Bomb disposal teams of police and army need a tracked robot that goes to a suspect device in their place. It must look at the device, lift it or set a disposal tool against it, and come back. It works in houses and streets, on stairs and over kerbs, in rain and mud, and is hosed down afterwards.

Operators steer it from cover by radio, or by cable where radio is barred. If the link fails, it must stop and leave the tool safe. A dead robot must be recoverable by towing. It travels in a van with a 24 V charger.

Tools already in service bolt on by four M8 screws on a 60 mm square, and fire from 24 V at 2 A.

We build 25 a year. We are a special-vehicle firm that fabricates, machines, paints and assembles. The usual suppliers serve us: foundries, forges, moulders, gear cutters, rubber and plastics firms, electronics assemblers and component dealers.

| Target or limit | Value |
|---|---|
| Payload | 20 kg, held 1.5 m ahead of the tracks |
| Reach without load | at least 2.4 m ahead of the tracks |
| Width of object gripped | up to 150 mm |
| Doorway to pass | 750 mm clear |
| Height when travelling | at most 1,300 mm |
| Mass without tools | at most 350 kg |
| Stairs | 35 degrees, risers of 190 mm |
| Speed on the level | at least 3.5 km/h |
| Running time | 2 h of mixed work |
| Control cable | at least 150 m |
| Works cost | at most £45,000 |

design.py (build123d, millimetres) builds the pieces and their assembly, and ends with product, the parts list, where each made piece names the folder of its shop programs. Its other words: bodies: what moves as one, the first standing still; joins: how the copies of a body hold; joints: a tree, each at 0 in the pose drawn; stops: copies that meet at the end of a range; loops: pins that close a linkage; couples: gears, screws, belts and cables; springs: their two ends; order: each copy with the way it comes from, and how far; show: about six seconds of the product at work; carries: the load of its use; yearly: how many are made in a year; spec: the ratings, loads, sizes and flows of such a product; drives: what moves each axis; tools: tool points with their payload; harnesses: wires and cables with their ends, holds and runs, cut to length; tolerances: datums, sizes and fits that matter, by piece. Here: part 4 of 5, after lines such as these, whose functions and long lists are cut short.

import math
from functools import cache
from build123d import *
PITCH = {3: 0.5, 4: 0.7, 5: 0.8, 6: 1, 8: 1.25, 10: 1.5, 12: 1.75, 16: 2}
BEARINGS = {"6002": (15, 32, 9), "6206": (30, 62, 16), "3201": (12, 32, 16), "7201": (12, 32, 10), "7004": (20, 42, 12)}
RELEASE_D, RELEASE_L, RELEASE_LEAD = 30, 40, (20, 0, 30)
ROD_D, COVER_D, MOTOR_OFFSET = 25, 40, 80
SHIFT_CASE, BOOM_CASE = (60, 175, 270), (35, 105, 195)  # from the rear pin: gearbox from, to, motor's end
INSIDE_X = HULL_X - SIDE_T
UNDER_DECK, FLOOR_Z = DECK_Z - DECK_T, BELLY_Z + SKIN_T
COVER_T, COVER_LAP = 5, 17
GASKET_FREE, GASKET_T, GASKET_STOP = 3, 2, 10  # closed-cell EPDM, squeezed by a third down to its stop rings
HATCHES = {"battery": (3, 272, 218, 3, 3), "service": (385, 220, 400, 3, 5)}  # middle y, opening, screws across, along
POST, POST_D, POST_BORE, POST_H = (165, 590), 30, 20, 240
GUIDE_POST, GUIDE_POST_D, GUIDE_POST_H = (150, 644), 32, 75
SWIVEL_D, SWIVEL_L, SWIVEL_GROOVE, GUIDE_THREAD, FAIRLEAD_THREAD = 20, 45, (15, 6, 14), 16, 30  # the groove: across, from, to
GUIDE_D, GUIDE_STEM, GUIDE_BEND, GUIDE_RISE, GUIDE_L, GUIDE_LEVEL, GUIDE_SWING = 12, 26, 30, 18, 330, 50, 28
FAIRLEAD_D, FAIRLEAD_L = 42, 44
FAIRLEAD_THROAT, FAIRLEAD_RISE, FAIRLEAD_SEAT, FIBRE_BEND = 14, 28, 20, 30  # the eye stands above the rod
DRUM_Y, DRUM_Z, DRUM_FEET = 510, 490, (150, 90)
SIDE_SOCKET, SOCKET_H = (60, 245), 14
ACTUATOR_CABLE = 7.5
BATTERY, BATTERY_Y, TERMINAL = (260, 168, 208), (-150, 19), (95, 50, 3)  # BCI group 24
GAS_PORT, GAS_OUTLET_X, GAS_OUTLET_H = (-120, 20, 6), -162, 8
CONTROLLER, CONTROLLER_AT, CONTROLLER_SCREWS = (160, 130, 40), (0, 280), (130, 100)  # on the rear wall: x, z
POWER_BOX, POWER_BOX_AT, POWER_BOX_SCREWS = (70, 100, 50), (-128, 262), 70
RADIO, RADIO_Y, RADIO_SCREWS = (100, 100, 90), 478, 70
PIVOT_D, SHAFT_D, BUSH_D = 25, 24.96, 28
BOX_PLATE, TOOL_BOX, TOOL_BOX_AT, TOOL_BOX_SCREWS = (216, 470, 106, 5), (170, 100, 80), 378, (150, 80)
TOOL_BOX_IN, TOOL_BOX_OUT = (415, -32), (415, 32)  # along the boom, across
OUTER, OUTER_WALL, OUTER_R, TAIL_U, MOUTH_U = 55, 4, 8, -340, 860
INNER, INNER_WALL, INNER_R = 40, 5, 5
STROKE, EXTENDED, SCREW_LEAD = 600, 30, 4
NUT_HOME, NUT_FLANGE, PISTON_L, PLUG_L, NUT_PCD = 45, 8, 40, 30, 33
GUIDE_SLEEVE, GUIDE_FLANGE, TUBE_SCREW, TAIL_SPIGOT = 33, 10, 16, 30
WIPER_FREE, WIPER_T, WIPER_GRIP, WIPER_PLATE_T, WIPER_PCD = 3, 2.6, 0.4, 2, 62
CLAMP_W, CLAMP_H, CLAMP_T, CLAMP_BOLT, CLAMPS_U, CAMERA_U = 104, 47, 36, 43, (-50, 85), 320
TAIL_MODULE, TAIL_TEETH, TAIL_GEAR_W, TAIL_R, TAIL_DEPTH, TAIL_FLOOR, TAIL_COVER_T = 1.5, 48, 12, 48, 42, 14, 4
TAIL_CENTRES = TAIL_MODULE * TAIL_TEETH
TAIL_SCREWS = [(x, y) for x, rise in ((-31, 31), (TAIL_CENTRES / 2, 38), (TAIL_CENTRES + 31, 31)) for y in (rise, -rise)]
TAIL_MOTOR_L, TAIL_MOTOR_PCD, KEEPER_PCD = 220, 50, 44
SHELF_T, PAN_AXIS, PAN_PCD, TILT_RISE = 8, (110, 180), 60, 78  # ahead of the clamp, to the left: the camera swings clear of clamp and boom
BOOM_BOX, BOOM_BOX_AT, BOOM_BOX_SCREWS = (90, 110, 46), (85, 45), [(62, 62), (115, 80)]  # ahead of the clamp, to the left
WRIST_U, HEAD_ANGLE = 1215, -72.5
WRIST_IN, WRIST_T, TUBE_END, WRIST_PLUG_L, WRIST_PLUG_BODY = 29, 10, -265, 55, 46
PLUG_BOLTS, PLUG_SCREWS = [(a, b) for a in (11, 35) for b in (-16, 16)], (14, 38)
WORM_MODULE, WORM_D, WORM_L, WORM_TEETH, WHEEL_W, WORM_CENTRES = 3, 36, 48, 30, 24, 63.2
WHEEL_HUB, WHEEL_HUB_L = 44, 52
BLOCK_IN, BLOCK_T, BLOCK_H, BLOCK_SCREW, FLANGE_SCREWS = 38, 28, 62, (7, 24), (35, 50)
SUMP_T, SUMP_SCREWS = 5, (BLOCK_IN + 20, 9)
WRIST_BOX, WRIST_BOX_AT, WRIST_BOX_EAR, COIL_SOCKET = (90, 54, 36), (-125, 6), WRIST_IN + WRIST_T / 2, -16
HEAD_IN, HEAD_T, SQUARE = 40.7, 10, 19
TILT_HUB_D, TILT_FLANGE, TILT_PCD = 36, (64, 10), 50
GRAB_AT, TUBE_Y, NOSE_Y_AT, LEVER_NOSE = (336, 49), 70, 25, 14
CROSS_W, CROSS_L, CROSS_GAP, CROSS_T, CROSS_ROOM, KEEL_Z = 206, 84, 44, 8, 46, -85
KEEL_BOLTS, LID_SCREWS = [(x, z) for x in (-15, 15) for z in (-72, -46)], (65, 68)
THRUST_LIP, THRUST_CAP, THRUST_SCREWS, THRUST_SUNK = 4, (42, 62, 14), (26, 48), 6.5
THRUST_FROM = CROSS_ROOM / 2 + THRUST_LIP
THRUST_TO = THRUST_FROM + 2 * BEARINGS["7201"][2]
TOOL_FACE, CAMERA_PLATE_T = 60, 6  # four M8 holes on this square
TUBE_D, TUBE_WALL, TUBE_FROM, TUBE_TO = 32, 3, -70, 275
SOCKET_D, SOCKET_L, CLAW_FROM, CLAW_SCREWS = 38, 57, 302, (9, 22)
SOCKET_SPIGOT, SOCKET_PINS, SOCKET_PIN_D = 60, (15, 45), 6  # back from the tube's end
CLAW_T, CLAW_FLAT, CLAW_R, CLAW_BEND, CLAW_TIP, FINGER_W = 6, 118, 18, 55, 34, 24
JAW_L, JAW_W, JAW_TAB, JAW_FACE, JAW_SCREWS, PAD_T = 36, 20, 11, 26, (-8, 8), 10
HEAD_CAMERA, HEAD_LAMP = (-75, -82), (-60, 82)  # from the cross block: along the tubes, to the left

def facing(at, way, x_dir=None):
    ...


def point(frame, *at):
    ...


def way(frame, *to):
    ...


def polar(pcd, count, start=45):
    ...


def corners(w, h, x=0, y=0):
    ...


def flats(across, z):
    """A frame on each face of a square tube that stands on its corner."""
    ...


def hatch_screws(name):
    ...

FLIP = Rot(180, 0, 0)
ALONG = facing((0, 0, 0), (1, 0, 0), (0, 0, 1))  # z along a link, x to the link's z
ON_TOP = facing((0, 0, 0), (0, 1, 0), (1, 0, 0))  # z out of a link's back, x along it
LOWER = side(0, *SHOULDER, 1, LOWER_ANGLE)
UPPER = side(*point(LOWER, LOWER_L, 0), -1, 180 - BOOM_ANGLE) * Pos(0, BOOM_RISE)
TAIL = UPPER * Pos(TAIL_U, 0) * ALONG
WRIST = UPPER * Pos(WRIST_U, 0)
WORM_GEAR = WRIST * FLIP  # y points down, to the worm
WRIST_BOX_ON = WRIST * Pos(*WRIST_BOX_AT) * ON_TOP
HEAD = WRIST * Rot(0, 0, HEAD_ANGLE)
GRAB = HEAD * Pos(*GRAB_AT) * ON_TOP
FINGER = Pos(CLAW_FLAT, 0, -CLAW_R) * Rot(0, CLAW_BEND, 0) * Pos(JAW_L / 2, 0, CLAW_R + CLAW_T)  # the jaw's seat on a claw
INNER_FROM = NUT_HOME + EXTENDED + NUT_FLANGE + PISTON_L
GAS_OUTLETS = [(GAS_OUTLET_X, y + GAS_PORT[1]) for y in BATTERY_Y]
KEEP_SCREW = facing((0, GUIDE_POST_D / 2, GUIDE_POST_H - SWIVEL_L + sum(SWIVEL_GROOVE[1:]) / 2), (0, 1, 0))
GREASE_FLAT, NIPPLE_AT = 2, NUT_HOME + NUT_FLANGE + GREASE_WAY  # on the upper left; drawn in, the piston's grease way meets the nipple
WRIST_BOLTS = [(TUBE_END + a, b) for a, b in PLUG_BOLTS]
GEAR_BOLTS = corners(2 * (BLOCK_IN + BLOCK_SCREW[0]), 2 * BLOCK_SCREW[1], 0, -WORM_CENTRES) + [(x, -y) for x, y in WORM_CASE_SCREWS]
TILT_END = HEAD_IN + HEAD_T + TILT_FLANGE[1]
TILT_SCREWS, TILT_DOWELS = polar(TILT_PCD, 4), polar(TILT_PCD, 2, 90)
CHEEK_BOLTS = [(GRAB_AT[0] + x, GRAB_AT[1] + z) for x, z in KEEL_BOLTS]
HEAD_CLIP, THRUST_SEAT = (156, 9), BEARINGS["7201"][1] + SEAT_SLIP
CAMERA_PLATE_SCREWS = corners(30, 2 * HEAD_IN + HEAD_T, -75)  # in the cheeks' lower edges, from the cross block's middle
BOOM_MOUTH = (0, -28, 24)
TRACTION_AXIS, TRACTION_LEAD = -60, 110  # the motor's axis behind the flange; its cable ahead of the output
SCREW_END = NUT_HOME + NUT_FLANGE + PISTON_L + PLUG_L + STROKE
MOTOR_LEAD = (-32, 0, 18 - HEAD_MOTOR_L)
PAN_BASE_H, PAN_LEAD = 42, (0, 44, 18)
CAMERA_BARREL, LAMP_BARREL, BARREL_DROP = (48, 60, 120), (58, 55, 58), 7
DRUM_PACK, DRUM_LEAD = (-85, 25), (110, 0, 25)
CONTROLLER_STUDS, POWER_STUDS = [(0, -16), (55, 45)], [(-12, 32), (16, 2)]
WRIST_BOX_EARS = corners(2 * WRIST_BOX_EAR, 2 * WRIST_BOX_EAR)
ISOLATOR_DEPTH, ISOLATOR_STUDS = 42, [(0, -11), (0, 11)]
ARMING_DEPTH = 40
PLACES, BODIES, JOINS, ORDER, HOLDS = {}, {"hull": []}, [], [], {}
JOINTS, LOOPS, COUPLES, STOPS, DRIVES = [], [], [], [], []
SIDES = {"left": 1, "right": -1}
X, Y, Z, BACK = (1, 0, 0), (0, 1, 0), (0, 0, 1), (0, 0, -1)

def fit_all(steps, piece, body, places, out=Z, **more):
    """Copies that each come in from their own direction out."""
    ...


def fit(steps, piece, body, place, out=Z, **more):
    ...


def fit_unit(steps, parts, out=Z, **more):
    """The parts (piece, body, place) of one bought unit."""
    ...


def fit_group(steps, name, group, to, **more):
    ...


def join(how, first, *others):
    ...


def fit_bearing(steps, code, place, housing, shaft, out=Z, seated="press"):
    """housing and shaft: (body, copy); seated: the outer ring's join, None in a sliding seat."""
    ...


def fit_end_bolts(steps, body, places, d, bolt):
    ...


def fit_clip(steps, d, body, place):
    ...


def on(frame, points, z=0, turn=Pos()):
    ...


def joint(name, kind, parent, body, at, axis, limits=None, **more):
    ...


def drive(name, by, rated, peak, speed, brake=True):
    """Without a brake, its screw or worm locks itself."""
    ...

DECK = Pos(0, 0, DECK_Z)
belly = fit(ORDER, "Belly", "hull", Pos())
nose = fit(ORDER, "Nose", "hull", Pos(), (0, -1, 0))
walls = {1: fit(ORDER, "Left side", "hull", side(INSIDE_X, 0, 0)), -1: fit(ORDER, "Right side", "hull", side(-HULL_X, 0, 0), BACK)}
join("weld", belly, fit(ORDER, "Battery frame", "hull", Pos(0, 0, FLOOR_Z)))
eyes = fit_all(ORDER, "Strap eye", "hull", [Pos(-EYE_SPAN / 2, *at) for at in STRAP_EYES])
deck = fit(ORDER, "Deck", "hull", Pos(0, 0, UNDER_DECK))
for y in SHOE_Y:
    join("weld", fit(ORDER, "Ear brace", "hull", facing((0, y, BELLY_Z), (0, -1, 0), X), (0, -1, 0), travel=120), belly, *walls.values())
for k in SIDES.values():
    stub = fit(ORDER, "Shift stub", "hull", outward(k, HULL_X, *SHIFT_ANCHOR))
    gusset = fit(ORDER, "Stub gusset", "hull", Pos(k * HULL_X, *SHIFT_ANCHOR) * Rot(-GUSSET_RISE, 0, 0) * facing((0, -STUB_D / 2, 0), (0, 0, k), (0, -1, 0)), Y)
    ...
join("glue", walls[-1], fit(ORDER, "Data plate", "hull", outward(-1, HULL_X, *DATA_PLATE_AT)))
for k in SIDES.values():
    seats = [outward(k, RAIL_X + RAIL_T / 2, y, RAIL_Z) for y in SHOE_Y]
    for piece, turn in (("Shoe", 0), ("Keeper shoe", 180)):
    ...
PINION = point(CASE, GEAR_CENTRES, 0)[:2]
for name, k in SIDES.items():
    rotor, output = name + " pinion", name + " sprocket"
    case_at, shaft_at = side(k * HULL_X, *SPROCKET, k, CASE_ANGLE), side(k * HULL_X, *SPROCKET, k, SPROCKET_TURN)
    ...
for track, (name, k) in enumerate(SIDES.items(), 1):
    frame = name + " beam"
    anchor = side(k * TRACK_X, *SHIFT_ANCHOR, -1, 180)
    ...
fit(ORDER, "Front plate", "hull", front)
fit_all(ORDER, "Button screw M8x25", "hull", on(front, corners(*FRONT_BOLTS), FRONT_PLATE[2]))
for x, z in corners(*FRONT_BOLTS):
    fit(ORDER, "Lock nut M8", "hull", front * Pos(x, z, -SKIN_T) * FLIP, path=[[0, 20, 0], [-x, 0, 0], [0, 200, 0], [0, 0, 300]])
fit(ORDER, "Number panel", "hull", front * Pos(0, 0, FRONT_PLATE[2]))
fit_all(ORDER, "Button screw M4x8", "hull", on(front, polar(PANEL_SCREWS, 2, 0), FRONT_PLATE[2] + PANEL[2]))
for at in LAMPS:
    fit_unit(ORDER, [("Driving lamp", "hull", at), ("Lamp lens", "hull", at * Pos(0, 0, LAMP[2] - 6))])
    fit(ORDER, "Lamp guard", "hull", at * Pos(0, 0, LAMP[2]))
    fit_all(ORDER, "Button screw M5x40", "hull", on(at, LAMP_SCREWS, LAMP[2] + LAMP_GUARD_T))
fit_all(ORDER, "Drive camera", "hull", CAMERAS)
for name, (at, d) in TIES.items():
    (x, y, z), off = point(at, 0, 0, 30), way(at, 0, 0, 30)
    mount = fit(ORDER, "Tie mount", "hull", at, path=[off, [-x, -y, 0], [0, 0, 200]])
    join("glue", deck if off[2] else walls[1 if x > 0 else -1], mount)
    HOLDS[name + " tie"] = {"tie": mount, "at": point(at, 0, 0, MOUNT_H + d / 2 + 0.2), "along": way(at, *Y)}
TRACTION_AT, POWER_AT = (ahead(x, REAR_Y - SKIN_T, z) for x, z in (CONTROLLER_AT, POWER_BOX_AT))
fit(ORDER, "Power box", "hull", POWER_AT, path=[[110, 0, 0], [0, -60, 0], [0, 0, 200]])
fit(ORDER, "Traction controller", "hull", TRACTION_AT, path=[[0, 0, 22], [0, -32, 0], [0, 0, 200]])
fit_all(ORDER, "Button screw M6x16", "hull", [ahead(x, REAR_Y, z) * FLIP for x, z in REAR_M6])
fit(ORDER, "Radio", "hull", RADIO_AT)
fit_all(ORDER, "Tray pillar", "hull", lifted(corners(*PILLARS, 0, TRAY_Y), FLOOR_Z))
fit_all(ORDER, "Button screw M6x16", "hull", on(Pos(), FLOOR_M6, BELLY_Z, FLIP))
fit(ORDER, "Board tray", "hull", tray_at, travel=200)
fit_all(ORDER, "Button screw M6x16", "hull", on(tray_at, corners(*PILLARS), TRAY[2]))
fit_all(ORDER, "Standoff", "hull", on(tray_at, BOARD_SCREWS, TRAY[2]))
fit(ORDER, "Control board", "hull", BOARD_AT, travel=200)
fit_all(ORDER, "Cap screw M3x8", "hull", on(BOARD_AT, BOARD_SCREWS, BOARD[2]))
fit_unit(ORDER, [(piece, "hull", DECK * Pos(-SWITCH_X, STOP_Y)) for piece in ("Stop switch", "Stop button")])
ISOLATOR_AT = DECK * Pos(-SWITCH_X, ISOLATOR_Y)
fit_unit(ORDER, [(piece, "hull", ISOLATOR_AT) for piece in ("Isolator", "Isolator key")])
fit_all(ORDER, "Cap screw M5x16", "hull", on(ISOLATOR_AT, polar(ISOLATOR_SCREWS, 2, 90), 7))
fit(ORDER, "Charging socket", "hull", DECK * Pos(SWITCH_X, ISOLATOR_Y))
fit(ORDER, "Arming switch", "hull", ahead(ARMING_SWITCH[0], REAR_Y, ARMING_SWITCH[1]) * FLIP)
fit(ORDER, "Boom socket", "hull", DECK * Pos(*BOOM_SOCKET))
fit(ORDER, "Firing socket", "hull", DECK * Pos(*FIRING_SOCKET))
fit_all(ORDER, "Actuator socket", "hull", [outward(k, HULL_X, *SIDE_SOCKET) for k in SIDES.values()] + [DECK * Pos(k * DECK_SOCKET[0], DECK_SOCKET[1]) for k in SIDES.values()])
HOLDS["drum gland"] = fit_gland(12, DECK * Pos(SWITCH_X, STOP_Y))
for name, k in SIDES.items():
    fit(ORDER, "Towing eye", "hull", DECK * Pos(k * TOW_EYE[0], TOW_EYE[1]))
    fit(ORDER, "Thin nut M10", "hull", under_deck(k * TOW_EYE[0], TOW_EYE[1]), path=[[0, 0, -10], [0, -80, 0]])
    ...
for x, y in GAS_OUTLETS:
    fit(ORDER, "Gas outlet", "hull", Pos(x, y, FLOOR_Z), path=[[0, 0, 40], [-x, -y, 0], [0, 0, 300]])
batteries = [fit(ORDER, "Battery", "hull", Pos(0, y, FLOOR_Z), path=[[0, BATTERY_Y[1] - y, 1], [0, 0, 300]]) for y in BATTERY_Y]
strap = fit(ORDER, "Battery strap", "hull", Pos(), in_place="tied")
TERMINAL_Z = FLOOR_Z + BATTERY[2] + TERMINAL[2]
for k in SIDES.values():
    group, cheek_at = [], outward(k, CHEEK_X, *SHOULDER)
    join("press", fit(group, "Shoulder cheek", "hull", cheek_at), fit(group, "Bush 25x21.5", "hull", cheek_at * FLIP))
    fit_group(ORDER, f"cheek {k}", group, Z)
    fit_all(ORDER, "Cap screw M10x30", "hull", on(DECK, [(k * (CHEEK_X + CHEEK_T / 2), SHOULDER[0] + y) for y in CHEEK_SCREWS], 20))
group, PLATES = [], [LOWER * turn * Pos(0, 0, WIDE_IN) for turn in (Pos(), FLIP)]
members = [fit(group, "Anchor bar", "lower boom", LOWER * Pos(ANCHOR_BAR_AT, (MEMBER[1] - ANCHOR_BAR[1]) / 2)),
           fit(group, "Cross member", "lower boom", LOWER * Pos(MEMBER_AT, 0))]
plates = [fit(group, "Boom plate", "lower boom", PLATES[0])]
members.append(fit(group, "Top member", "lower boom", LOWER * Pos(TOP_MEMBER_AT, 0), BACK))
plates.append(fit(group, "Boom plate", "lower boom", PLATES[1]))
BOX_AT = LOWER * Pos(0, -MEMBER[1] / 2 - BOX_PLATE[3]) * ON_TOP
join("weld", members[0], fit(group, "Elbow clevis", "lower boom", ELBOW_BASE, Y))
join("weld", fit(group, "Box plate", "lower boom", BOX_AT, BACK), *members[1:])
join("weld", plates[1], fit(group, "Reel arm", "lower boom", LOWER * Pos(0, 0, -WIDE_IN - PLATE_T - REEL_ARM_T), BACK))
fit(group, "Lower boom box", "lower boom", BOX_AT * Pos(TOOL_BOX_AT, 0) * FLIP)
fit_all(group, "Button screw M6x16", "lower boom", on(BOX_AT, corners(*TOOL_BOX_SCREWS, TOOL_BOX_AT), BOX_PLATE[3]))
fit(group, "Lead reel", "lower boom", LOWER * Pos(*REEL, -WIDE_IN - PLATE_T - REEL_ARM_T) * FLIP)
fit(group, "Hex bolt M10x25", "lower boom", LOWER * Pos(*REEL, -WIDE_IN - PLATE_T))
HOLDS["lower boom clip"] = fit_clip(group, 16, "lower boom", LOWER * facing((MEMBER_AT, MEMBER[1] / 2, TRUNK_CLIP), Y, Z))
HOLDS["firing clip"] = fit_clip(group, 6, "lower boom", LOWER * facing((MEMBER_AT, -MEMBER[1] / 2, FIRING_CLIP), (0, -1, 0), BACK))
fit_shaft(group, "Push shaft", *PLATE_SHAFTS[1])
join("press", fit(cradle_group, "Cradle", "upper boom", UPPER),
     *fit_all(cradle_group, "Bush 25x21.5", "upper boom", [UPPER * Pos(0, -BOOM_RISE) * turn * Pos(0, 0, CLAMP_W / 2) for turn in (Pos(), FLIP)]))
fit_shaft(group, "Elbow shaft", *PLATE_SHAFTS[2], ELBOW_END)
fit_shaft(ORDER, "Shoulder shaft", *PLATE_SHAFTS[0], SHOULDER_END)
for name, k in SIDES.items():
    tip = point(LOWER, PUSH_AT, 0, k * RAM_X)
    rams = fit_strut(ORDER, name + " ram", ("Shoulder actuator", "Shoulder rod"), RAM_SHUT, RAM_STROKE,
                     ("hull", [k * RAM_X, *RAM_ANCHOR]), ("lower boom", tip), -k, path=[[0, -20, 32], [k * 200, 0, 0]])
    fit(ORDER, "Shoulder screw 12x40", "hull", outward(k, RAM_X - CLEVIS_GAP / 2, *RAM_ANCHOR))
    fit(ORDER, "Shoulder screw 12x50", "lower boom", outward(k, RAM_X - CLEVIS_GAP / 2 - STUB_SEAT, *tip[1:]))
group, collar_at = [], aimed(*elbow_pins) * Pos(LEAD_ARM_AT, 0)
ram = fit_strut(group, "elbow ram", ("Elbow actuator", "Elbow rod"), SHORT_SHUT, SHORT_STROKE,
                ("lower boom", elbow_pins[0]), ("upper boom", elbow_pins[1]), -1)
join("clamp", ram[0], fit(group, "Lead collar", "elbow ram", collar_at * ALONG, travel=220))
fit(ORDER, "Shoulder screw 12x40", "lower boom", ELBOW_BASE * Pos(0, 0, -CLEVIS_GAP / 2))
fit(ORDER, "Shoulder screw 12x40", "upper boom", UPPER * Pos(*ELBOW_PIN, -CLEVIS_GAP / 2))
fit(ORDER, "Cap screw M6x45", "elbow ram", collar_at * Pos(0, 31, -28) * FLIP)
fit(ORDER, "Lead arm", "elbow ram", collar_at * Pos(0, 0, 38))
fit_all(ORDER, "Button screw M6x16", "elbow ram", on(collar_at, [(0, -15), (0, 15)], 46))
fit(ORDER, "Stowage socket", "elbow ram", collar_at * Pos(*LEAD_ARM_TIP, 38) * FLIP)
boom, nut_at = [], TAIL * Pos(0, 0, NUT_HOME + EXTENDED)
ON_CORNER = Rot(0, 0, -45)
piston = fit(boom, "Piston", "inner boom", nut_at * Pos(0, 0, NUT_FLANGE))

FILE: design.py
screw, nut = fit_unit(boom, [("Lead screw", "lead screw", TAIL), ("Lead nut", "inner boom", nut_at)], BACK)
fit_all(boom, "Cap screw M5x16", "inner boom", on(nut_at, polar(NUT_PCD, 4, 0), 0, FLIP))
fit_end_bolts(boom, "lead screw", [TAIL * Pos(0, 0, SCREW_END)], 8, "Hex bolt M8x16")
STOPS += [{"joint": "telescope", "at": -EXTENDED, "between": [nut, screw]},
          {"joint": "telescope", "at": STROKE - EXTENDED, "between": [piston, f"Washer M8-{len(PLACES['Washer M8'])}"]}]
fit(boom, "Inner tube", "inner boom", TAIL * Pos(0, 0, INNER_FROM) * ON_CORNER, travel=700)
fit_all(boom, "Sunk screw M5x10", "inner boom", [TAIL * p for p in flats(INNER, INNER_FROM + TUBE_SCREW)])
fit(boom, "Outer tube", "upper boom", TAIL * ON_CORNER, travel=1350)
mouth = TAIL * Pos(0, 0, MOUTH_U - TAIL_U) * FLIP
fit(boom, "Mouth guide", "upper boom", mouth, BACK, travel=150)
fit_all(boom, "Button screw M4x6", "upper boom", [mouth * p for p in flats(OUTER, TUBE_SCREW)])
wiper_at = mouth * FLIP * Pos(0, 0, GUIDE_FLANGE)
fit(boom, "Mouth wiper", "upper boom", wiper_at, travel=150)
fit(boom, "Wiper plate", "upper boom", wiper_at * Pos(0, 0, WIPER_T), travel=150)
fit_all(boom, "Button screw M3x10", "upper boom", on(wiper_at, polar(WIPER_PCD, 4, 0), WIPER_T + WIPER_PLATE_T))
fit(boom, "Grease nipple", "upper boom", TAIL * flats(OUTER, NIPPLE_AT)[GREASE_FLAT])
group, floor = [], TAIL * Pos(0, 0, -TAIL_FLOOR) * FLIP
housing = fit(group, "Tail housing", "upper boom", TAIL)
fit_bearing(group, "3201", floor * Pos(0, 0, -16), ("upper boom", housing), ("lead screw", screw))
fit(group, "Bearing keeper", "upper boom", floor)
fit_all(group, "Button screw M4x10", "upper boom", on(floor, polar(KEEPER_PCD, 3, 60), 3))
TAIL_MOTOR = TAIL * Pos(TAIL_CENTRES, 0)
rotor_at = TAIL_MOTOR * Rot(0, 0, 180 / TAIL_TEETH)
motor = fit_unit(group, [("Telescope motor", "upper boom", TAIL_MOTOR), ("Telescope shaft", "telescope rotor", rotor_at)])
fit_all(group, "Button screw M5x25", "upper boom", on(floor * Pos(TAIL_CENTRES, 0), polar(TAIL_MOTOR_PCD, 4)))
fit_group(boom, "tail", group, way(TAIL, *BACK))
fit_all(boom, "Button screw M5x12", "upper boom", [TAIL * p for p in flats(OUTER, TUBE_SCREW)])
gears = []
for body, at in (("telescope rotor", rotor_at), ("lead screw", TAIL)):
    fit(boom, "Key 4x14", body, at * Pos(6, 0, -TAIL_FLOOR - 9), path=[way(at, 4, 0), way(at, 0, 0, -60)])
    gears.append(fit(boom, "Tail gear", body, at * Pos(0, 0, -TAIL_FLOOR - 18), BACK))
    fit_end_bolts(boom, body, [at * Pos(0, 0, -TAIL_FLOOR - 18) * FLIP], 5, "Button screw M5x12")
fit(boom, "Tail cover", "upper boom", TAIL * Pos(0, 0, -TAIL_DEPTH) * FLIP)
fit_all(boom, "Button screw M4x12", "upper boom", on(TAIL, TAIL_SCREWS, -TAIL_DEPTH - TAIL_COVER_T, FLIP))
FORWARD = way(UPPER, *X)
joint("telescope", "slide", "upper boom", "inner boom", point(UPPER, MOUTH_U, 0), FORWARD, [-EXTENDED, STROKE - EXTENDED])
joint("lead screw", "hinge", "upper boom", "lead screw", point(TAIL, 0, 0), FORWARD)
joint("telescope motor", "hinge", "upper boom", "telescope rotor", point(TAIL_MOTOR, 0, 0), FORWARD)
COUPLES += [{"follows": "lead screw", "drive": "telescope", "ratio": -360 / SCREW_LEAD, "between": [screw, nut], "unit": True},
            {"follows": "telescope motor", "drive": "lead screw", "ratio": -1, "between": gears}]
drive("telescope", motor, 1000, 1500, 25, False)  # 2 N m at 375 rpm on a Tr16x4 screw of 35% efficiency

# ---------------------------------------------------------------- wrist
plug_at = WRIST * Pos(TUBE_END, 0) * ALONG
fit(boom, "Wrist plug", "inner boom", plug_at)
fit_all(boom, "Button screw M5x12", "inner boom", [plug_at * p for z in PLUG_SCREWS for p in flats(INNER, -z)])
wrist, WORM_AT = [], WORM_GEAR * Pos(0, WORM_CENTRES) * ALONG
worm_at = WORM_AT * Rot(0, 0, 90 - (90 + HEAD_ANGLE) * WORM_TEETH)
worm = fit(wrist, "Worm", "worm", worm_at)
blocks = [WORM_AT * turn * Pos(0, 0, BLOCK_IN) for turn in (Pos(), Rot(0, 180, 0))]
for number, at in enumerate(blocks):
    group = []
    fit_bearing(group, "7004", at, ("inner boom", fit(group, "Worm block", "inner boom", at)), ("worm", worm), BACK)
    fit_group(wrist, f"worm block {number}", group, way(at, *Z))
fit(wrist, "Worm cap", "inner boom", blocks[0] * Pos(0, 0, BLOCK_T))
fit_all(wrist, "Button screw M5x12", "inner boom", on(blocks[0], corners(*FLANGE_SCREWS), BLOCK_T + 3))
TILT_MOTOR = WORM_AT * Pos(0, 0, -BLOCK_IN - BLOCK_T) * Rot(0, 0, 180)
motor = fit_unit(wrist, [("Tilt motor", "inner boom", TILT_MOTOR), ("Tilt motor shaft", "worm", worm_at * Pos(0, 0, -BLOCK_IN - BLOCK_T))], BACK)
fit_all(wrist, "Cap screw M5x16", "inner boom", on(TILT_MOTOR, corners(*FLANGE_SCREWS), -7, FLIP))
group, HEAD_SIDES = [], [HEAD, HEAD * FLIP]
fit(group, "Tilt shaft", "head", HEAD)
fit_all(group, "Key 8x50", "head", [HEAD * Rot(0, 0, turn) * Pos(PIVOT_D / 2, 0) for turn in (0, 180)], X)
wheel = fit(group, "Worm wheel", "head", HEAD)
fit_all(group, "Wheel spacer", "head", [at * Pos(0, 0, WHEEL_HUB_L / 2) for at in HEAD_SIDES])
fit_all(group, "Worm case", "inner boom", [WORM_GEAR, WORM_GEAR * Rot(0, 180, 0)])
fit_group(wrist, "worm wheel", group, way(WRIST, *Y))
for k in (1, -1):
    group, face = [], WRIST * facing((0, 0, k * (WRIST_IN + WRIST_T)), (0, 0, k))
    plate = fit(group, "Right wrist plate" if k > 0 else "Left wrist plate", "inner boom", WRIST * Pos(0, 0, WRIST_IN if k > 0 else -WRIST_IN - WRIST_T))
    join("press", plate, fit(group, "Bush 25x11.5", "inner boom", face))
    fit_group(wrist, f"wrist plate {k}", group, way(face, *Z))
    fit_all(wrist, "Sunk screw M6x20", "inner boom", [WRIST * facing((*p, k * (WRIST_IN + WRIST_T)), (0, 0, k)) for p in GEAR_BOLTS])
sump_at = WORM_GEAR * Pos(0, WORM_CENTRES + BLOCK_H / 2) * ON_TOP
fit(wrist, "Sump plate", "inner boom", sump_at)
fit_all(wrist, "Button screw M4x12", "inner boom", on(sump_at, corners(2 * SUMP_SCREWS[0], 2 * SUMP_SCREWS[1]), SUMP_T))
fit(wrist, "Wrist box", "inner boom", WRIST_BOX_ON)
fit_all(wrist, "Button screw M4x10", "inner boom", on(WRIST_BOX_ON, WRIST_BOX_EARS, 3))
fit_group(boom, "wrist", wrist, FORWARD)
fit_all(boom, "Button screw M8x25", "inner boom", [WRIST * facing((*p, k * (WRIST_IN + WRIST_T)), (0, 0, k)) for k in (1, -1) for p in WRIST_BOLTS])
joint("head tilt", "hinge", "inner boom", "head", point(WRIST, 0, 0), way(WRIST, *Z), [-27.5, 152.5])
joint("worm", "hinge", "inner boom", "worm", point(WORM_AT, 0, 0), FORWARD)
COUPLES.append({"follows": "worm", "drive": "head tilt", "ratio": -WORM_TEETH, "between": [worm, wheel]})
drive("head tilt", motor, 215, 270, 6)  # 24 N m at 30 rpm through a 30 : 1 worm, at the 30% efficiency of a dry start

# ---------------------------------------------------------------- head and grab
head, screw_at = [], GRAB * ALONG
cross = fit(head, "Cross block", "head", GRAB)
crosshead = fit(head, "Crosshead", "crosshead", GRAB)
screw = fit(head, "Grab screw", "grab screw", screw_at, BACK, travel=100)
for z in (THRUST_FROM, THRUST_FROM + BEARINGS["7201"][2]):  # back to back; the peak thrust counts as 2.3 kN of their static 3.8
    fit_bearing(head, "7201", screw_at * Pos(0, 0, z), ("head", cross), ("grab screw", screw), seated=None)
cap_at = screw_at * Pos(0, 0, THRUST_TO)
fit(head, "Flange bolt M8x16", "grab screw", cap_at)
fit(head, "Thrust cap", "head", cap_at)
fit_all(head, "Cap screw M6x20", "head", on(cap_at, corners(*THRUST_SCREWS), THRUST_CAP[2] - THRUST_SUNK))
GRAB_MOTOR = screw_at * Pos(0, 0, -CROSS_L / 2)
motor = fit_unit(head, [("Grab motor", "head", GRAB_MOTOR), ("Head motor shaft", "grab screw", GRAB_MOTOR)], BACK)
fit_all(head, "Cap screw M5x16", "head", on(GRAB_MOTOR, corners(*FLANGE_SCREWS), -7, FLIP))
for name, k in SIDES.items():
    group, finger, at = [], name + " finger", GRAB * Pos(0, k * TUBE_Y)
    turned = at if k > 0 else at * FLIP
    lever, tube = fit(group, "Grab lever", finger, turned), fit(group, "Grab tube", finger, at, X, travel=110)
    join("glue", tube, lever)  # retaining compound; the pivot screw passes through both
    join("press", tube, fit(group, "Tube plug", finger, at * Pos(TUBE_FROM, 0) * ALONG * FLIP))
    socket = fit(group, "Claw socket", finger, turned * Pos(TUBE_TO, 0) * ALONG)
    join("glue", tube, socket)  # epoxy; once it has set, the pin holes are reamed through both walls and the spigot
    join("press", socket, *fit_all(group, "Dowel 6x32", finger, on(at, [(TUBE_TO - x, 0) for x in SOCKET_PINS], -TUBE_D / 2)))
    claw_at = at * Pos(CLAW_FROM, 0, -CLAW_T / 2)
    fit(group, name.capitalize() + " claw", finger, claw_at, X)
    fit_all(group, "Button screw M6x16", finger, on(turned, [(CLAW_FROM + x, 0) for x in CLAW_SCREWS], CLAW_T / 2))
    jaw_at = claw_at * FINGER * Pos(0, -k * FINGER_W / 2) * Rot(0, 0, 90 + 90 * k)
    join("glue", fit(group, "Jaw", finger, jaw_at), fit(group, "Jaw pad", finger, jaw_at * Pos(0, JAW_FACE, JAW_TAB - JAW_W), Y))
    fit_all(group, "Button screw M5x16", finger, on(jaw_at, [(x, 0) for x in JAW_SCREWS], -CLAW_T, FLIP), travel=18)
    fit_group(head, finger, group, way(GRAB, 0, k))
    joint("grab" if k > 0 else finger, "hinge", "head", finger, point(at, 0, 0), way(turned, *Z), [-2.7, 8.8] if k > 0 else None)
    LOOPS.append({"type": "slot", "between": ["crosshead", finger], "at": point(GRAB, 0, k * NOSE_Y_AT), "axis": way(GRAB, *Z), "along": way(GRAB, *Y)})
lid_at = GRAB * Pos(0, 0, CROSS_GAP / 2)
fit(head, "Cross lid", "head", lid_at)
fit_all(head, "Button screw M6x20", "head", on(lid_at, corners(*LID_SCREWS), CROSS_T))
pivots = on(GRAB, [(0, TUBE_Y), (0, -TUBE_Y)], -CROSS_GAP / 2 - CROSS_T)
fit_all(head, "Shoulder screw 12x60", "head", pivots)
fit_all(head, "Lock nut M10", "head", [p * FLIP for p in pivots], travel=30)
for k, at in zip((1, -1), HEAD_SIDES):
    group, hub_at = [], at * Pos(0, 0, HEAD_IN + HEAD_T)
    cheek = fit(group, "Head cheek", "head", HEAD * Pos(0, 0, HEAD_IN if k > 0 else -HEAD_IN - HEAD_T))
    join("press", cheek, *fit_all(group, "Dowel 5x16", "head", on(hub_at, TILT_DOWELS, -9)))
    fit(group, "Tilt hub", "head", hub_at)
    fit_all(group, "Button screw M6x20", "head", on(hub_at, TILT_SCREWS, TILT_FLANGE[1]))
    fit_group(boom, f"head cheek {k}", group, way(at, *Z))
fit_end_bolts(boom, "head", [at * Pos(0, 0, TILT_END) for at in HEAD_SIDES], 8, "Hex bolt M8x16")
fit_group(boom, "grab", head, way(GRAB, *X))
fit_all(boom, "Button screw M8x25", "head", [HEAD * facing((*p, k * (HEAD_IN + HEAD_T)), (0, 0, k)) for k in (1, -1) for p in CHEEK_BOLTS])
HOLDS["head clip"] = fit_clip(boom, 8, "head", HEAD * Pos(*HEAD_CLIP, HEAD_IN + HEAD_T) * Rot(0, 0, 90))
group, PLATE_AT = [], GRAB * Pos(0, 0, KEEL_Z + 0.5 - CAMERA_PLATE_T)  # against the cheeks' lower edges
fit(group, "Camera plate", "head", PLATE_AT * Pos(0, 0, CAMERA_PLATE_T), BACK)
fit(group, "Head camera", "head", PLATE_AT * Pos(*HEAD_CAMERA), BACK)
lamp_at = PLATE_AT * Pos(*HEAD_LAMP)
fit_unit(group, [("Head lamp", "head", lamp_at), ("Amber lens", "head", lamp_at * Pos(LAMP_BARREL[2] - 4, 0, -LAMP_BARREL[0] / 2 - BARREL_DROP) * ALONG)], BACK)
fit_all(group, "Camera screw", "head", on(PLATE_AT, [(x + k * 12, y) for x, y in (HEAD_CAMERA, HEAD_LAMP) for k in (-1, 1)], CAMERA_PLATE_T))
fit_group(boom, "camera plate", group, way(GRAB, *BACK))
fit_all(boom, "Button screw M5x16", "head", on(PLATE_AT, CAMERA_PLATE_SCREWS, 0, FLIP))
joint("crosshead", "slide", "head", "crosshead", point(GRAB, 0, 0), way(GRAB, *X))
joint("grab screw", "hinge", "head", "grab screw", point(GRAB, 0, 0), way(GRAB, *X))
COUPLES.append({"follows": "grab screw", "drive": "crosshead", "ratio": -360 / PITCH[16], "between": [screw, crosshead]})
drive("grab", motor, 270, 400, 1.7, False)  # both fingers together: 300 N at each pad, set by the current limit

# ---------------------------------------------------------------- the telescope goes into its clamps; camera head
CLAMPS = [UPPER * Pos(u, 0) * Rot(0, 90, 0) for u in (*CLAMPS_U, CAMERA_U)]
fit_all(ORDER, "Vee clamp", "upper boom", [at * Rot(0, 0, 180) for at in CLAMPS[:2]], (0, -1, 0))
fit_group(ORDER, "telescope", boom, way(UPPER, *Y))
fit_all(ORDER, "Vee clamp", "upper boom", [*CLAMPS, CLAMPS[2] * Rot(0, 0, 180)], Y)
group, SHELF = [], UPPER * Pos(CAMERA_U, -CLAMP_H) * ON_TOP
PAN_AT = SHELF * Pos(*PAN_AXIS)
fit(group, "Camera shelf", "upper boom", SHELF)
fit(group, "Upper boom box", "upper boom", SHELF * Pos(*BOOM_BOX_AT, -SHELF_T) * FLIP)
fit_all(group, "Button screw M6x20", "upper boom", on(SHELF, BOOM_BOX_SCREWS))
base, body, camera = fit_unit(group, [("Pan base", "upper boom", PAN_AT), ("Pan body", "camera pan", PAN_AT), ("Boom camera", "camera", PAN_AT * Pos(0, 0, TILT_RISE))])
fit_all(group, "Button screw M6x20", "upper boom", on(PAN_AT, polar(PAN_PCD, 4), -SHELF_T, FLIP))
fit_group(ORDER, "camera head", group, X)
tops = [[UPPER * Pos(u, CLAMP_H, k * CLAMP_BOLT) * ON_TOP for u in (*CLAMPS_U, CAMERA_U)] for k in (-1, 1)]
fit_all(ORDER, "Clamp lever", "upper boom", [at * Rot(0, 0, 180) for at in tops[0][:2]])
fit_all(ORDER, "Cap screw M8x110", "upper boom", tops[1][:2])
fit_all(ORDER, "Cap screw M8x120", "upper boom", [row[2] for row in tops])
fit_all(ORDER, "Lock nut M8", "upper boom", on(SHELF, [(0, CLAMP_BOLT), (0, -CLAMP_BOLT)], -SHELF_T, FLIP))
for name, k, d in (("left", 1, 16), ("right", -1, 6)):
    for number, at in enumerate(CLAMPS[:2], 1):
        HOLDS[f"{name} boom clip {number}"] = fit_clip(ORDER, d, "upper boom", at * facing((k * CLAMP_W / 2, 30, 11), (k, 0, 0), Y))
joint("camera pan", "hinge", "upper boom", "camera pan", point(PAN_AT, 0, 0), way(PAN_AT, *Z), [-178, 178])
joint("camera tilt", "hinge", "camera pan", "camera", point(PAN_AT, 0, 0, TILT_RISE), (-1, 0, 0), [-55, 55])
drive("camera pan", [base, body], 2, 3, 30, False)
drive("camera tilt", [body, camera], 2, 3, 30, False)
coil = fit(ORDER, "Coiled lead", "upper boom", UPPER, in_place="threaded")  # plugged into a box at each end

# ---------------------------------------------------------------- hatches, tether drum and its guide
for name, (y, *_) in HATCHES.items():
    at, group = DECK * Pos(0, y), []
    join("glue", fit(group, name.capitalize() + " cover", "hull", at * Pos(0, 0, GASKET_T)), fit(group, name.capitalize() + " gasket", "hull", at, BACK))
    fit_all(group, "Gasket stop", "hull", on(at, hatch_screws(name)), BACK)
    if name == "service":
        DRUM_AT = Pos(0, DRUM_Y, DRUM_Z)
        fit_unit(group, [("Tether drum", "hull", DRUM_AT), ("Tether pack", "hull", DRUM_AT * Pos(DRUM_PACK[0], 0) * ALONG)])
        fit_all(group, "Button screw M6x16", "hull", on(DECK, corners(*DRUM_FEET, 0, DRUM_Y), GASKET_T, FLIP))
    ORDER += [{"group": name + " hatch", "steps": group}, {"put": [f"@{name} hatch"], "path": [[0, 0, 3], [0, 520, 0] if name == "service" else [0, 0, 38], *([] if name == "service" else [[520, 0, 0]])]}]
    for place in on(at, hatch_screws(name), GASKET_T + COVER_T):
        fit(ORDER, "Button screw M5x16", "hull", place)
fit(ORDER, "Guide post", "hull", DECK * Pos(*GUIDE_POST))
fit(ORDER, "Hex bolt M10x25", "hull", Pos(*GUIDE_POST, UNDER_DECK) * FLIP)
fit(ORDER, "Guide swivel", "tether guide", DECK * Pos(*GUIDE_POST, GUIDE_POST_H - SWIVEL_L))
fit(ORDER, "Button screw M6x8", "hull", DECK * Pos(*GUIDE_POST) * KEEP_SCREW)
guide_at = DECK * Pos(*GUIDE_POST, GUIDE_POST_H - GUIDE_THREAD) * Rot(0, 0, GUIDE_SWING)
ROD_END = Pos(GUIDE_BEND, 0, GUIDE_STEM) * Rot(0, -GUIDE_RISE, 0) * Pos(GUIDE_L, 0) * Rot(0, GUIDE_RISE, 0) * Pos(GUIDE_LEVEL, 0, GUIDE_BEND)
fit(ORDER, "Guide rod", "tether guide", guide_at)
fit(ORDER, "Thin nut M12", "tether guide", guide_at * ROD_END * Pos(-FAIRLEAD_SEAT - GUIDE_D / 2, 0) * ALONG * Rot(0, 0, 30))  # locks the fairlead
fit(ORDER, "Fairlead", "tether guide", guide_at * ROD_END * facing((FAIRLEAD_L / 2 - FAIRLEAD_SEAT, 0, FAIRLEAD_RISE), X, Y))
# It swings from one aerial post to the other.
GUIDE_RANGE = [round(math.degrees(math.atan2(POST[1] - GUIDE_POST[1], k * POST[0] - GUIDE_POST[0])
                                  + k * math.asin((POST_D + GUIDE_D) / 2 / math.dist(GUIDE_POST, (k * POST[0], POST[1])))) + 180 * (1 - k) - GUIDE_SWING + k * 0.2, 1)
               for k in SIDES.values()]
STOPS += [{"joint": "tether guide", "at": at, "between": ["Guide rod-1", post]} for at, post in zip(GUIDE_RANGE, ("Aerial post-1", "Aerial post-2"))]
joint("tether guide", "hinge", "hull", "tether guide", point(guide_at, 0, 0), Z, GUIDE_RANGE)

# ================================================================ wiring
# Rails
#   BAT+   two 12 V 80 Ah batteries in series, through the isolator and its 150 A breaker to the power box; 35 mm2
#   DRIVE  24 V, 62 A (90 A peak): from the power box's contactor to the traction controller; 35 mm2
#   VMOT   24 V, 67 A with every load on, fused 70 A behind the contactor: the board (J1, return J18); 10 mm2. On the board each
#          H-bridge has its own fuse, 12 A for an actuator and 6.3 A for a gear motor, each strut release one of 2 A, and the tool one of 3 A
#   +24V   24 V, 4.5 A on a low battery, fused 7.5 A ahead of the contactor: the board (J2); AWG16. There each branch has a fuse,
#          so that no short takes both links: radio 1.5 A, tether drum 2 A and contactor coil 1 A, quick; converters 2, 2 and 1 A, time-lag
#   +12V, +12V_LAMP, +3V3   3 A each, from the board's converters: cameras, lamps, logic; +12V_GATE for the switches' gate drivers
#   CHARGE 24 V, fused 15 A: from the charging socket to the power box; the batteries' gas leaves the hull by two hoses
# Loads
#   traction motors, 31 A (45 A peak), their brakes and range changes: traction controller, by the motor and brake leads; CAN from J4
#   shift actuators: J10, J11; shoulder actuators: J12, J13, by their sockets in the hull; each takes 10 A, and has its own brake, clutch and potentiometer
#   elbow actuator, likewise, on two pins and wires a leg, and telescope (with potentiometer), tilt and grab motors, 5 A:
#          J14, by boom socket, boom trunk, elbow loop, coiled lead and head loom
#   camera head, head camera and head lamp: J14, the same way; drive cameras: J7, J8; driving lamps: J9, J15
#   strut releases, 0.85 A: J16, J17; radio: J5; tether drum: J6
#   tool or disruptor, 2 A: J20, by firing socket, firing lead and lead reel, in a screened pair apart from the motors' wires. The key
#          switch (J19), the arming relay and the firing switch lie in series; until it is armed, the relay shorts the pair. Without a tool
#          the reel's plug is parked on the lead arm
#   stop button: J3, in series with the contactor's coil, so that it cuts DRIVE and VMOT, the brakes fall in and the struts lock
# Interlocks, from the six potentiometers and the board's tilt sensor
#   until the shoulder is up 30 degrees the elbow stops at 15, so that the boom's tail clears drum and deck
#   shift, shoulder, elbow and telescope stop where the robot's weight no longer holds 1.3 times the tipping moment of 20 kg;
#          so the full reach is had only with the hull back
#   the two actuators of shoulder and shift run in step within 2 mm, or both stop
#   the hull shifts only with the tracks at rest, and not more than 25 degrees nose down
#   the tool is armed only with all drives at rest, and falls back to safe when the link is lost
def legs(*motors):
    return [f"{motor}_{leg}" for motor in motors for leg in "AB"]


def sensed(motor):
    """The pins of a motor with a potentiometer."""
    return legs(motor) + ["POT_REF", f"POS_{motor}", "GND"]


def actuator_pins(motor):
    """An empty place parts the motor's two pins."""
    return sensed(motor)[:1] + [None] + sensed(motor)[1:]

UPPER_POWER = legs("TELE", "TILT", "GRAB")
BOOM_POWER, BOOM_POSITIONS = sorted(2 * legs("ELBOW")) + UPPER_POWER, ["POS_ELBOW", "POS_TELE"]
BOOM_SIGNALS = ["POT_REF", "GND", "+12V", "GND", "PAN_A", "PAN_B", "VIDEO_BOOM", "GND", "VIDEO_HEAD", "GND", "+12V_LAMP", "HEAD_LAMP"]
SOCKETS = {"J1": ("M5 terminal", (-76, 104), ["VMOT"]), "J18": ("M5 terminal", (-20, 106), ["GND"]),  # of the control board: family, place, nets from pin 1 on
           "J2": ("Mini-Fit", (-50, 106), ["+24V", "GND", "COIL_HI", "COIL"]),
           "J3": ("Micro-Fit", (-91, 72), ["+24V_COIL", "COIL_HI"]),
           "J4": ("Micro-Fit", (16, 104), ["CAN_H", "CAN_L"]),
           "J5": ("Micro-Fit", (38, 104), ["+24V_RADIO", "GND", "RADIO_A", "RADIO_B", "VIDEO_RADIO", "GND"]),
           "J6": ("Micro-Fit", (88, 84), ["+24V_DRUM", "GND", "DRUM_A", "DRUM_B", "VIDEO_DRUM", "GND"]),
           "J7": ("Micro-Fit", (-62, -106), ["+12V", "GND", "VIDEO_FRONT", "GND"]),
           "J8": ("Micro-Fit", (74, 104), ["+12V", "GND", "VIDEO_REAR", "GND"]),
           "J9": ("Micro-Fit", (56, -106), ["+12V_LAMP", "LAMP_L"]), "J15": ("Micro-Fit", (-42, -106), ["+12V_LAMP", "LAMP_R"]),
           "J10": ("Mini-Fit", (64.5, -36), actuator_pins("SHIFT_L")), "J11": ("Mini-Fit", (-64.5, -36), actuator_pins("SHIFT_R")),
           "J12": ("Mini-Fit", (22.5, -36), actuator_pins("RAM_L")), "J13": ("Mini-Fit", (-22.5, -36), actuator_pins("RAM_R")),
           "J14": ("Mini-Fit", (0, -99), BOOM_POWER + BOOM_POSITIONS + BOOM_SIGNALS),
           "J16": ("Micro-Fit", (91, -60), legs("STRUT_L")), "J17": ("Micro-Fit", (-91, -60), legs("STRUT_R")),
           "J19": ("Micro-Fit", (91, 15), ["KEY", "ARMED"]), "J20": ("Micro-Fit", (-77, -106), legs("TOOL"))}
HIGH_CURRENT = {"amps": 11, "fitted_in_place": True}  # Mini-Fit Plus HCS contacts
HARNESSES = []
HULL_WIRED, BATTERIES_IN, BOOM_WIRED = "Gas outlet-2", "Battery strap-1", "Coiled lead-1"
AHEAD, RIGHT = (0, -1, 0), (-1, 0, 0)
COLOURS = {"GND": "black", "+12V": "orange", "KEY": "red", "+12V_LAMP": "yellow", "VMOT": "red", "POT_REF": "grey"}


def plug(piece, by, at, out, row=None, frame=Pos(), **more):
    return {"on": piece, "by": by, "at": point(frame, *at), "out": way(frame, *out), **({"row": way(frame, *row)} if row else {}), **more}


def lead(piece, at, out):
    """The wires that a unit comes with, in its own frame."""
    kind, number = piece.split("-")
    return plug(piece, "lead", at, out, frame=PLACES[kind][int(number) - 1])


def plugged(piece, by, mouth=(0, 0, SOCKET_H), out=Z, **more):
    """The plug on a bulkhead socket."""
    return {**lead(piece, mouth, out), "by": by, **more}


def tails(piece):
    """The wires behind a bulkhead socket."""
    return lead(piece, (0, 0, -8), BACK)


def socket_of(ref, **more):
    return {"board": "Control board-1", "ref": ref, "keyed": f"coded housing and marker sleeve {ref}", **more}


def colour(net):
    return COLOURS.get(net, "red" if net.startswith("+24V") else "brown" if net.endswith(("_A", "_H", "_HI")) else "white" if net.startswith(("VIDEO", "POS")) else "blue")


def wires(nets, size, amps, first=1):
    return [[net, f"a.{pin}", f"b.{pin}", f"{size} {colour(net)}", amps] for pin, net in enumerate(nets, first)]


def cable(kind, d, nets, amps, first=1):
    return [{"kind": kind, "d": d, "from": "a", "to": "b", "cores": [[net, str(pin), str(pin), colour(net), amps] for pin, net in enumerate(nets, first)]}]


def actuator_cable(motor, far=None, d=ACTUATOR_CABLE, mm2=1.3, amps=10):
    """Two cores for the motor and three for its potentiometer; far: the pins at end b, if they differ."""
    cores = [[net, str(pin), str(far.index(net) + 1 if far else pin), *((f"{colour(net)} {mm2} mm2", amps) if net in legs(motor) else (colour(net), 0.01))]
             for pin, net in enumerate(sensed(motor), 1)]
    return [{"kind": "5x0.34 PUR cable", "d": d, "from": "a", "to": "b", "cores": cores}]


def harness(name, a, b, via, cover=None, after=HULL_WIRED, **more):
    """One run from end a to end b."""
    HARNESSES.append({"name": name, "after": after, "ends": {"a": a, "b": b}, "holds": {hold: HOLDS[hold] for hold in via if isinstance(hold, str)},
                      "runs": [{"via": ["a", *via, "b"], **({"cover": cover} if cover else {})}], **more})
    return HARNESSES[-1]


def battery_cable(name, net, a, b, via, after=HULL_WIRED):
    harness(name, a, b, via, after=after, wires=[[net, "a.1", "b.1", "35 mm2 flex " + ("black" if net == "GND" else "red"), 80]])


def terminal(number, k, out):
    return plug(f"Battery-{number}", "ring M8", (k * TERMINAL[0], BATTERY_Y[number - 1] + TERMINAL[1], TERMINAL_Z), out, Z, after=BATTERIES_IN)


def controller_plug(by, at, **more):
    return plug("Traction controller-1", by, (*at, CONTROLLER[2]), Z, X, TRACTION_AT, **more)


# ---------------------------------------------------------------- supply
isolator = [plug("Isolator-1", "ring M8", (*at, -ISOLATOR_DEPTH), out, BACK, ISOLATOR_AT) for at, out in zip(ISOLATOR_STUDS, (AHEAD, X))]
power = [plug("Power box-1", "ring M8", (*at, POWER_BOX[2] + 10), X, Z, POWER_AT) for at in POWER_STUDS]
traction = [plug("Traction controller-1", "ring M8", (*at, CONTROLLER[2] + 10), out, Z, TRACTION_AT) for at, out in zip(CONTROLLER_STUDS, (RIGHT, X))]
battery_cable("Battery link", "BAT12", terminal(1, -1, (0.8, 0.6, 0)), terminal(2, 1, (-0.8, -0.6, 0)), [245], BATTERIES_IN)
battery_cable("Battery plus", "BAT+", terminal(2, -1, Y), isolator[0], [205, "plus tie", 185])
battery_cable("Isolator lead", "MAIN", isolator[1], power[0], [132, [-95, 512, 315]])
battery_cable("Controller feed", "DRIVE", power[1], traction[0], [94])
battery_cable("Battery minus", "GND", terminal(1, 1, (0.8, 0.6, 0)), traction[1],
              [155, [158, -40, 330], "minus front tie", 180, "minus middle tie", 190, "minus rear tie", 225, [122, 510, 330]])
OUTLETS = [lead("Power box-1", (x, POWER_BOX[1] / 2, 36), Y) for x in (0, 14, 26)]
harness("Motor supply", OUTLETS[0], socket_of("J1", by="ring M5", out=Y), [205, [-125, 545, 348], [-95, 490, 305]], wires=wires(["VMOT"], "10 mm2 silicone", 67))
harness("Motor return", plug("Traction controller-1", "ring M8", (*CONTROLLER_STUDS[1], CONTROLLER[2] + 16), RIGHT, Z, TRACTION_AT), socket_of("J18", by="ring M5", out=Y),
        [160, [18, 535, 312], [-15, 490, 287]], wires=wires(["GND"], "10 mm2 silicone", 67))
harness("Logic supply", OUTLETS[1], socket_of("J2"), [230, [-105, 548, 350], [-60, 455, 345]], "sleeve", wires=wires(SOCKETS["J2"][2][:2], "AWG16 flex", 4.5) + wires(SOCKETS["J2"][2][2:], "AWG20 flex", 0.4, 3))
harness("Box return", OUTLETS[2], controller_plug("Powerpole 1", (-58, 45)), [105, [-95, 560, 338], [-75, 537, 330]], wires=wires(["GND"], "AWG10 silicone", 15))
harness("Charging lead", lead("Charging socket-1", (0, 0, -18), BACK), plug("Power box-1", "XT60", (-20, 4, POWER_BOX[2]), Z, X, POWER_AT),
        [395, [130, 480, 312], [0, 487, 300], [-125, 500, 270]], "sleeve",
        wires=[["GND", "a.1", "b.1", "AWG14 silicone black", 15], ["CHARGE", "a.2", "b.2", "AWG14 silicone red", 15]])
harness("Stop circuit", lead("Stop switch-1", (0, 0, -40), BACK), socket_of("J3"), [220, [-152, 500, 305], [-135, 440, 310], [-102, 400, 325]], "twisted",
        wires=wires(SOCKETS["J3"][2], "AWG20 flex", 0.4))
for number, name in enumerate(("Front", "Rear"), 1):
    harness(name + " gas hose", plug(f"Gas outlet-{number}", "fitting", (*GAS_OUTLETS[number - 1], FLOOR_Z + GAS_OUTLET_H), Z),
            plug(f"Battery-{number}", "fitting", GAS_PORT, RIGHT, frame=Pos(0, BATTERY_Y[number - 1], FLOOR_Z + BATTERY[2]), after=BATTERIES_IN),
            [245], cables=[{"kind": "PU hose 6x4", "d": 6, "from": "a", "to": "b"}])

# ---------------------------------------------------------------- drives on the hull
for number, (name, k) in enumerate(SIDES.items(), 1):
    hand, key = name.capitalize(), {"keyed": "red housing left, grey housing right"}
    harness(hand + " motor lead", plug(f"Traction motor-{number}", "lead", (k * (INSIDE_X + TRACTION_AXIS), PINION[0] - TRACTION_LEAD, PINION[1] + 56), Z),
            controller_plug("SB50", (k * 40, -44), **key), [225, [k * 116, 410, 290], [k * 60, 475, 262]], wires=wires(legs("TRACK_" + hand[0]), "10 mm2 flex", 31))
    harness(hand + " brake lead", plug(f"Traction motor-{number}", "lead", (k * 85, PINION[0], PINION[1] + 47), Z),
            controller_plug("Mini-Fit 2x2", (k * 35, 12), **key), [115, [k * 60, 520, 285]], "twisted", wires=wires(legs("BRAKE_" + hand[0], "RANGE_" + hand[0]), "AWG20 flex", 0.8))
    ref, socket, motor = f"J{9 + number}", f"Actuator socket-{number}", "SHIFT_" + hand[0]
    harness(hand + " shift feed", tails(socket), socket_of(ref, **HIGH_CURRENT), [315, [k * 150, 105, 252], [k * 140, 200, 300], [k * 95, 258, 340]],
            cables=actuator_cable(motor, SOCKETS[ref][2]))
    harness(hand + " shift lead", lead(f"Shift actuator-{number}", (SHIFT_CASE[2] + 10, MOTOR_OFFSET, 0), X), plugged(socket, "M12 power 5", exit=AHEAD),
            [205, [k * 255, 5, 250]], cables=actuator_cable(motor))
    ref, socket, motor = f"J{11 + number}", f"Actuator socket-{2 + number}", "RAM_" + hand[0]
    harness(hand + " shoulder feed", tails(socket), socket_of(ref, **HIGH_CURRENT), [186, [k * 34, 175, 328], [k * 36, 235, 332]], cables=actuator_cable(motor, SOCKETS[ref][2]))
    harness(hand + " shoulder lead", lead(f"Shoulder actuator-{number}", (BOOM_CASE[2] + 10, 0, MOTOR_OFFSET), X), plugged(socket, "M12 power 5", exit=(k, -1, 0), keyed="labelled " + name),
            [190, [k * 88, 112, 465]], after=BOOM_WIRED, cables=actuator_cable(motor))
    ref = f"J{15 + number}"
    harness(hand + " release lead", lead(f"Strut release-{number}", RELEASE_LEAD, X), socket_of(ref, fitted_in_place=True),
            [56, name + " release gland", 310, [k * 150, 88, 208], [k * 125, 165, 255], [k * 112, 215, 318]], cables=cable("2x0.75 PUR cable", 6, SOCKETS[ref][2], 0.85))
    aerial_at = ("Video aerial-1", "Command aerial-1")[number - 1]
    harness(hand + " aerial lead", lead(aerial_at, (0, 0, -28), BACK), plug("Radio-1", "SMA", (k * 10, 512, FLOOR_Z + RADIO[2]), Z, keyed="reverse polarity on the right"),
            [545, [k * POST[0], POST[1], 372], [k * 135, 595, 352], [k * 40, 575, 356], [k * 12, 520, 330]],
            cables=[{"kind": "coax", "d": 2.8, "from": "a", "to": "b", "amps": 0.2}])
harness("Drive bus", controller_plug("Micro-Fit 2x1", (0, 45), keyed="blue housing"), socket_of("J4"), [180, [14, 460, 335]], "twisted", wires=wires(SOCKETS["J4"][2], "AWG24 flex", 0.05))

# ---------------------------------------------------------------- links, cameras and lamps on the hull
harness("Radio lead", plug("Radio-1", "Micro-Fit 2x3", (22, 462, FLOOR_Z + RADIO[2]), Z, X, keyed="white housing"), socket_of("J5"), [210, [30, 470, 290], [36, 445, 328]],
        cables=cable("6x0.34 screened cable", 5, SOCKETS["J5"][2], 0.5))
harness("Drum lead", plug("Tether drum-1", "M12 6", DRUM_LEAD, X, frame=DRUM_AT, exit=BACK, after="@service hatch"), socket_of("J6", fitted_in_place=True),
        [130, "drum gland", 225, [150, 500, 330], [108, 430, 335]], cables=cable("6x0.34 PUR cable", 6, SOCKETS["J6"][2], 0.9))
harness("Rear camera lead", lead("Drive camera-2", (0, 0, -10), BACK), socket_of("J8"), [245, [115, 520, 285], [85, 452, 328]], cables=cable("4x0.34 screened PTFE cable", 4, SOCKETS["J8"][2], 0.2))
harness("Front camera lead", lead("Drive camera-1", (0, 0, -10), BACK), socket_of("J7"), [130, "camera front tie", 165, "camera middle tie", 155, "camera rear tie", 185, [-125, 185, 335]],
        cables=cable("4x0.34 screened PTFE cable", 4, SOCKETS["J7"][2], 0.2))
for number, (name, ref) in enumerate(zip(SIDES, ("J9", "J15")), 1):
    harness(name.capitalize() + " lamp lead", lead(f"Driving lamp-{number}", (0, 0, -8), BACK), socket_of(ref, fitted_in_place=True),
            [155, name + " lamp front tie", 200, name + " lamp middle tie", 185, name + " lamp rear tie", 200, [SIDES[name] * 100, 200, 325]],
            cables=cable("2x0.5 PVC cable", 4, SOCKETS[ref][2], 0.85))


# ---------------------------------------------------------------- boom
def boom_cores(motors, positions):
    """Motor and potentiometer wires, camera and lamp supply, a screened pair for the camera head, and two video coaxes with their screens."""
    def pair(k):
        return {"nets": BOOM_SIGNALS[2 * k:2 * k + 2], "first": len(motors + positions) + 2 * k + 1}

    return {"wires": wires(motors, "AWG18 PTFE flex", 5) + wires(positions + BOOM_SIGNALS[:2], "AWG24 PTFE flex", 0.01, len(motors) + 1)
            + wires(size="AWG22 flex", amps=1.5, **pair(1)) + wires(size="AWG22 flex", amps=0.4, **pair(5)),
            "cables": cable("2x0.14 screened robot cable", 3, amps=0.05, **pair(2)) + cable("coax", 1.8, amps=0.02, **pair(3)) + cable("coax", 1.8, amps=0.02, **pair(4))}


def box_plug(by, x, y, out):
    return plug("Upper boom box-1", by, (BOOM_BOX_AT[0] + x, BOOM_BOX_AT[1] + y, -SHELF_T - BOOM_BOX[2] / 2), out, frame=SHELF)


harness("Boom feed", socket_of("J14", fitted_in_place=True), tails("Boom socket-1"),
        [141, "trunk rear tie", 138, "trunk middle tie", 196, "trunk front tie", 256, [145, -215, 340], [85, -262, 318]], "conduit 12", **boom_cores(BOOM_POWER, BOOM_POSITIONS))
harness("Boom trunk", plugged("Boom socket-1", "M23 26", BOOM_MOUTH, AHEAD, keyed="pins at the hull, sockets at the boom"),
        plug("Lower boom box-1", "M23 26", (*TOOL_BOX_IN, SOCKET_H), Z, frame=BOX_AT, exit=way(LOWER, *RIGHT), keyed="pins at the hull, sockets at the boom"),
        [640, [52, -392, 462], point(LOWER, 40, 95, 58), "lower boom clip", 168], "conduit 12", BOOM_WIRED, **boom_cores(BOOM_POWER, BOOM_POSITIONS))
harness("Elbow lead", lead("Elbow actuator-1", (BOOM_CASE[2] + 10, 0, MOTOR_OFFSET), X), plug("Lower boom box-1", "M12 power 5", (*TOOL_BOX_OUT, 0), Z, frame=BOX_AT),
        [260, point(LOWER, 370, 92, -62)], after=BOOM_WIRED, cables=actuator_cable("ELBOW"))
harness("Elbow loop", plug("Lower boom box-1", "M23 19", (420, -32, -TOOL_BOX[2]), BACK, frame=BOX_AT), box_plug("M23 19", -BOOM_BOX[0] / 2, 30, RIGHT),
        [685, [50, 290, 545], [70, 410, 640], [70, 390, 830], "left boom clip 1", 140, "left boom clip 2", 235], "conduit 12", BOOM_WIRED, **boom_cores(UPPER_POWER, BOOM_POSITIONS[1:]))
harness("Telescope lead", lead("Telescope motor-1", (0, 0, TAIL_MOTOR_L + 10), Z), box_plug("M12 power 5", -15, -BOOM_BOX[1] / 2, AHEAD),
        [79, "right boom clip 1", 140, "right boom clip 2", 350, point(SHELF, 10, -100, -15)], after=BOOM_WIRED, cables=actuator_cable("TELE", d=6, mm2=0.75, amps=5))
harness("Camera head lead", lead("Pan base-1", PAN_LEAD, Y), box_plug("M12 6", -28, BOOM_BOX[1] / 2, Y), [200, point(SHELF, 84, 262, -6)], "sleeve", BOOM_WIRED,
        cables=cable("4x0.34 screened cable", 4, BOOM_SIGNALS[2:6], 1.25) + cable("coax", 1.8, BOOM_SIGNALS[6:8], 0.02, 5))
harness("Tilt lead", lead("Tilt motor-1", MOTOR_LEAD, RIGHT), plug("Wrist box-1", "M12 power 2", (16, WRIST_BOX[1] / 2, 16), Y, frame=WRIST_BOX_ON),
        [190, point(WRIST_BOX_ON, -25, 110, -30)], after=BOOM_WIRED, cables=cable("2x1.0 PUR cable", 6, legs("TILT"), 5))
HOLDS["breakout"] = {"at": point(HEAD, 188, -17, 8), "along": way(HEAD, -0.8, -0.36, -0.48)}
HEAD_CORES = [("b", legs("GRAB"), "AWG18 flex", 5), ("c", ["+12V", "GND"], "AWG22 flex", 0.25), ("d", BOOM_SIGNALS[-2:], "AWG22 flex", 0.4)]
HEAD_WIRES = [(net, f"{end}.{pin}", f"{size} {colour(net)}", amps) for end, nets, size, amps in HEAD_CORES for pin, net in enumerate(nets, 1)]
loom = harness("Head loom", plug("Wrist box-1", "M17 8", (14, -WRIST_BOX[1] / 2, 16), AHEAD, frame=WRIST_BOX_ON), lead("Grab motor-1", MOTOR_LEAD, RIGHT),
               [335, point(WRIST, -70, 10, 120), point(HEAD, 50, -10, 85), "head clip", 130, point(HEAD, 218, -3, 46), "breakout", 41], "sleeve", BOOM_WIRED,
               wires=[[net, f"a.{pin}", *rest] for pin, (net, *rest) in enumerate(HEAD_WIRES, 1)],
               cables=[{"kind": "coax", "d": 1.8, "from": "a", "to": "c", "cores": [["VIDEO_HEAD", "7", "3", "white", 0.02], ["GND", "8", "4", "black", 0.02]]}])
for end, piece, (d, back, _), length, bend in (("c", "Head camera-1", CAMERA_BARREL, 155, (148, -60, 34)), ("d", "Head lamp-1", LAMP_BARREL, 155, (164, -59, -52))):
    loom["ends"][end] = lead(piece, (-back - 8, 0, -d / 2 - BARREL_DROP), RIGHT)
    loom["runs"].append({"via": ["breakout", length, point(HEAD, *bend), end], "cover": "sleeve"})

# ---------------------------------------------------------------- tool
TOOL_PAIR = cable("2x0.5 screened robot cable", 5.5, legs("TOOL"), 2)
harness("Arming lead", lead("Arming switch-1", (0, 0, -ARMING_DEPTH), BACK), socket_of("J19"), [300, [118, 450, 318], [104, 360, 330]], "twisted",
        wires=wires(SOCKETS["J19"][2], "AWG20 flex", 2))
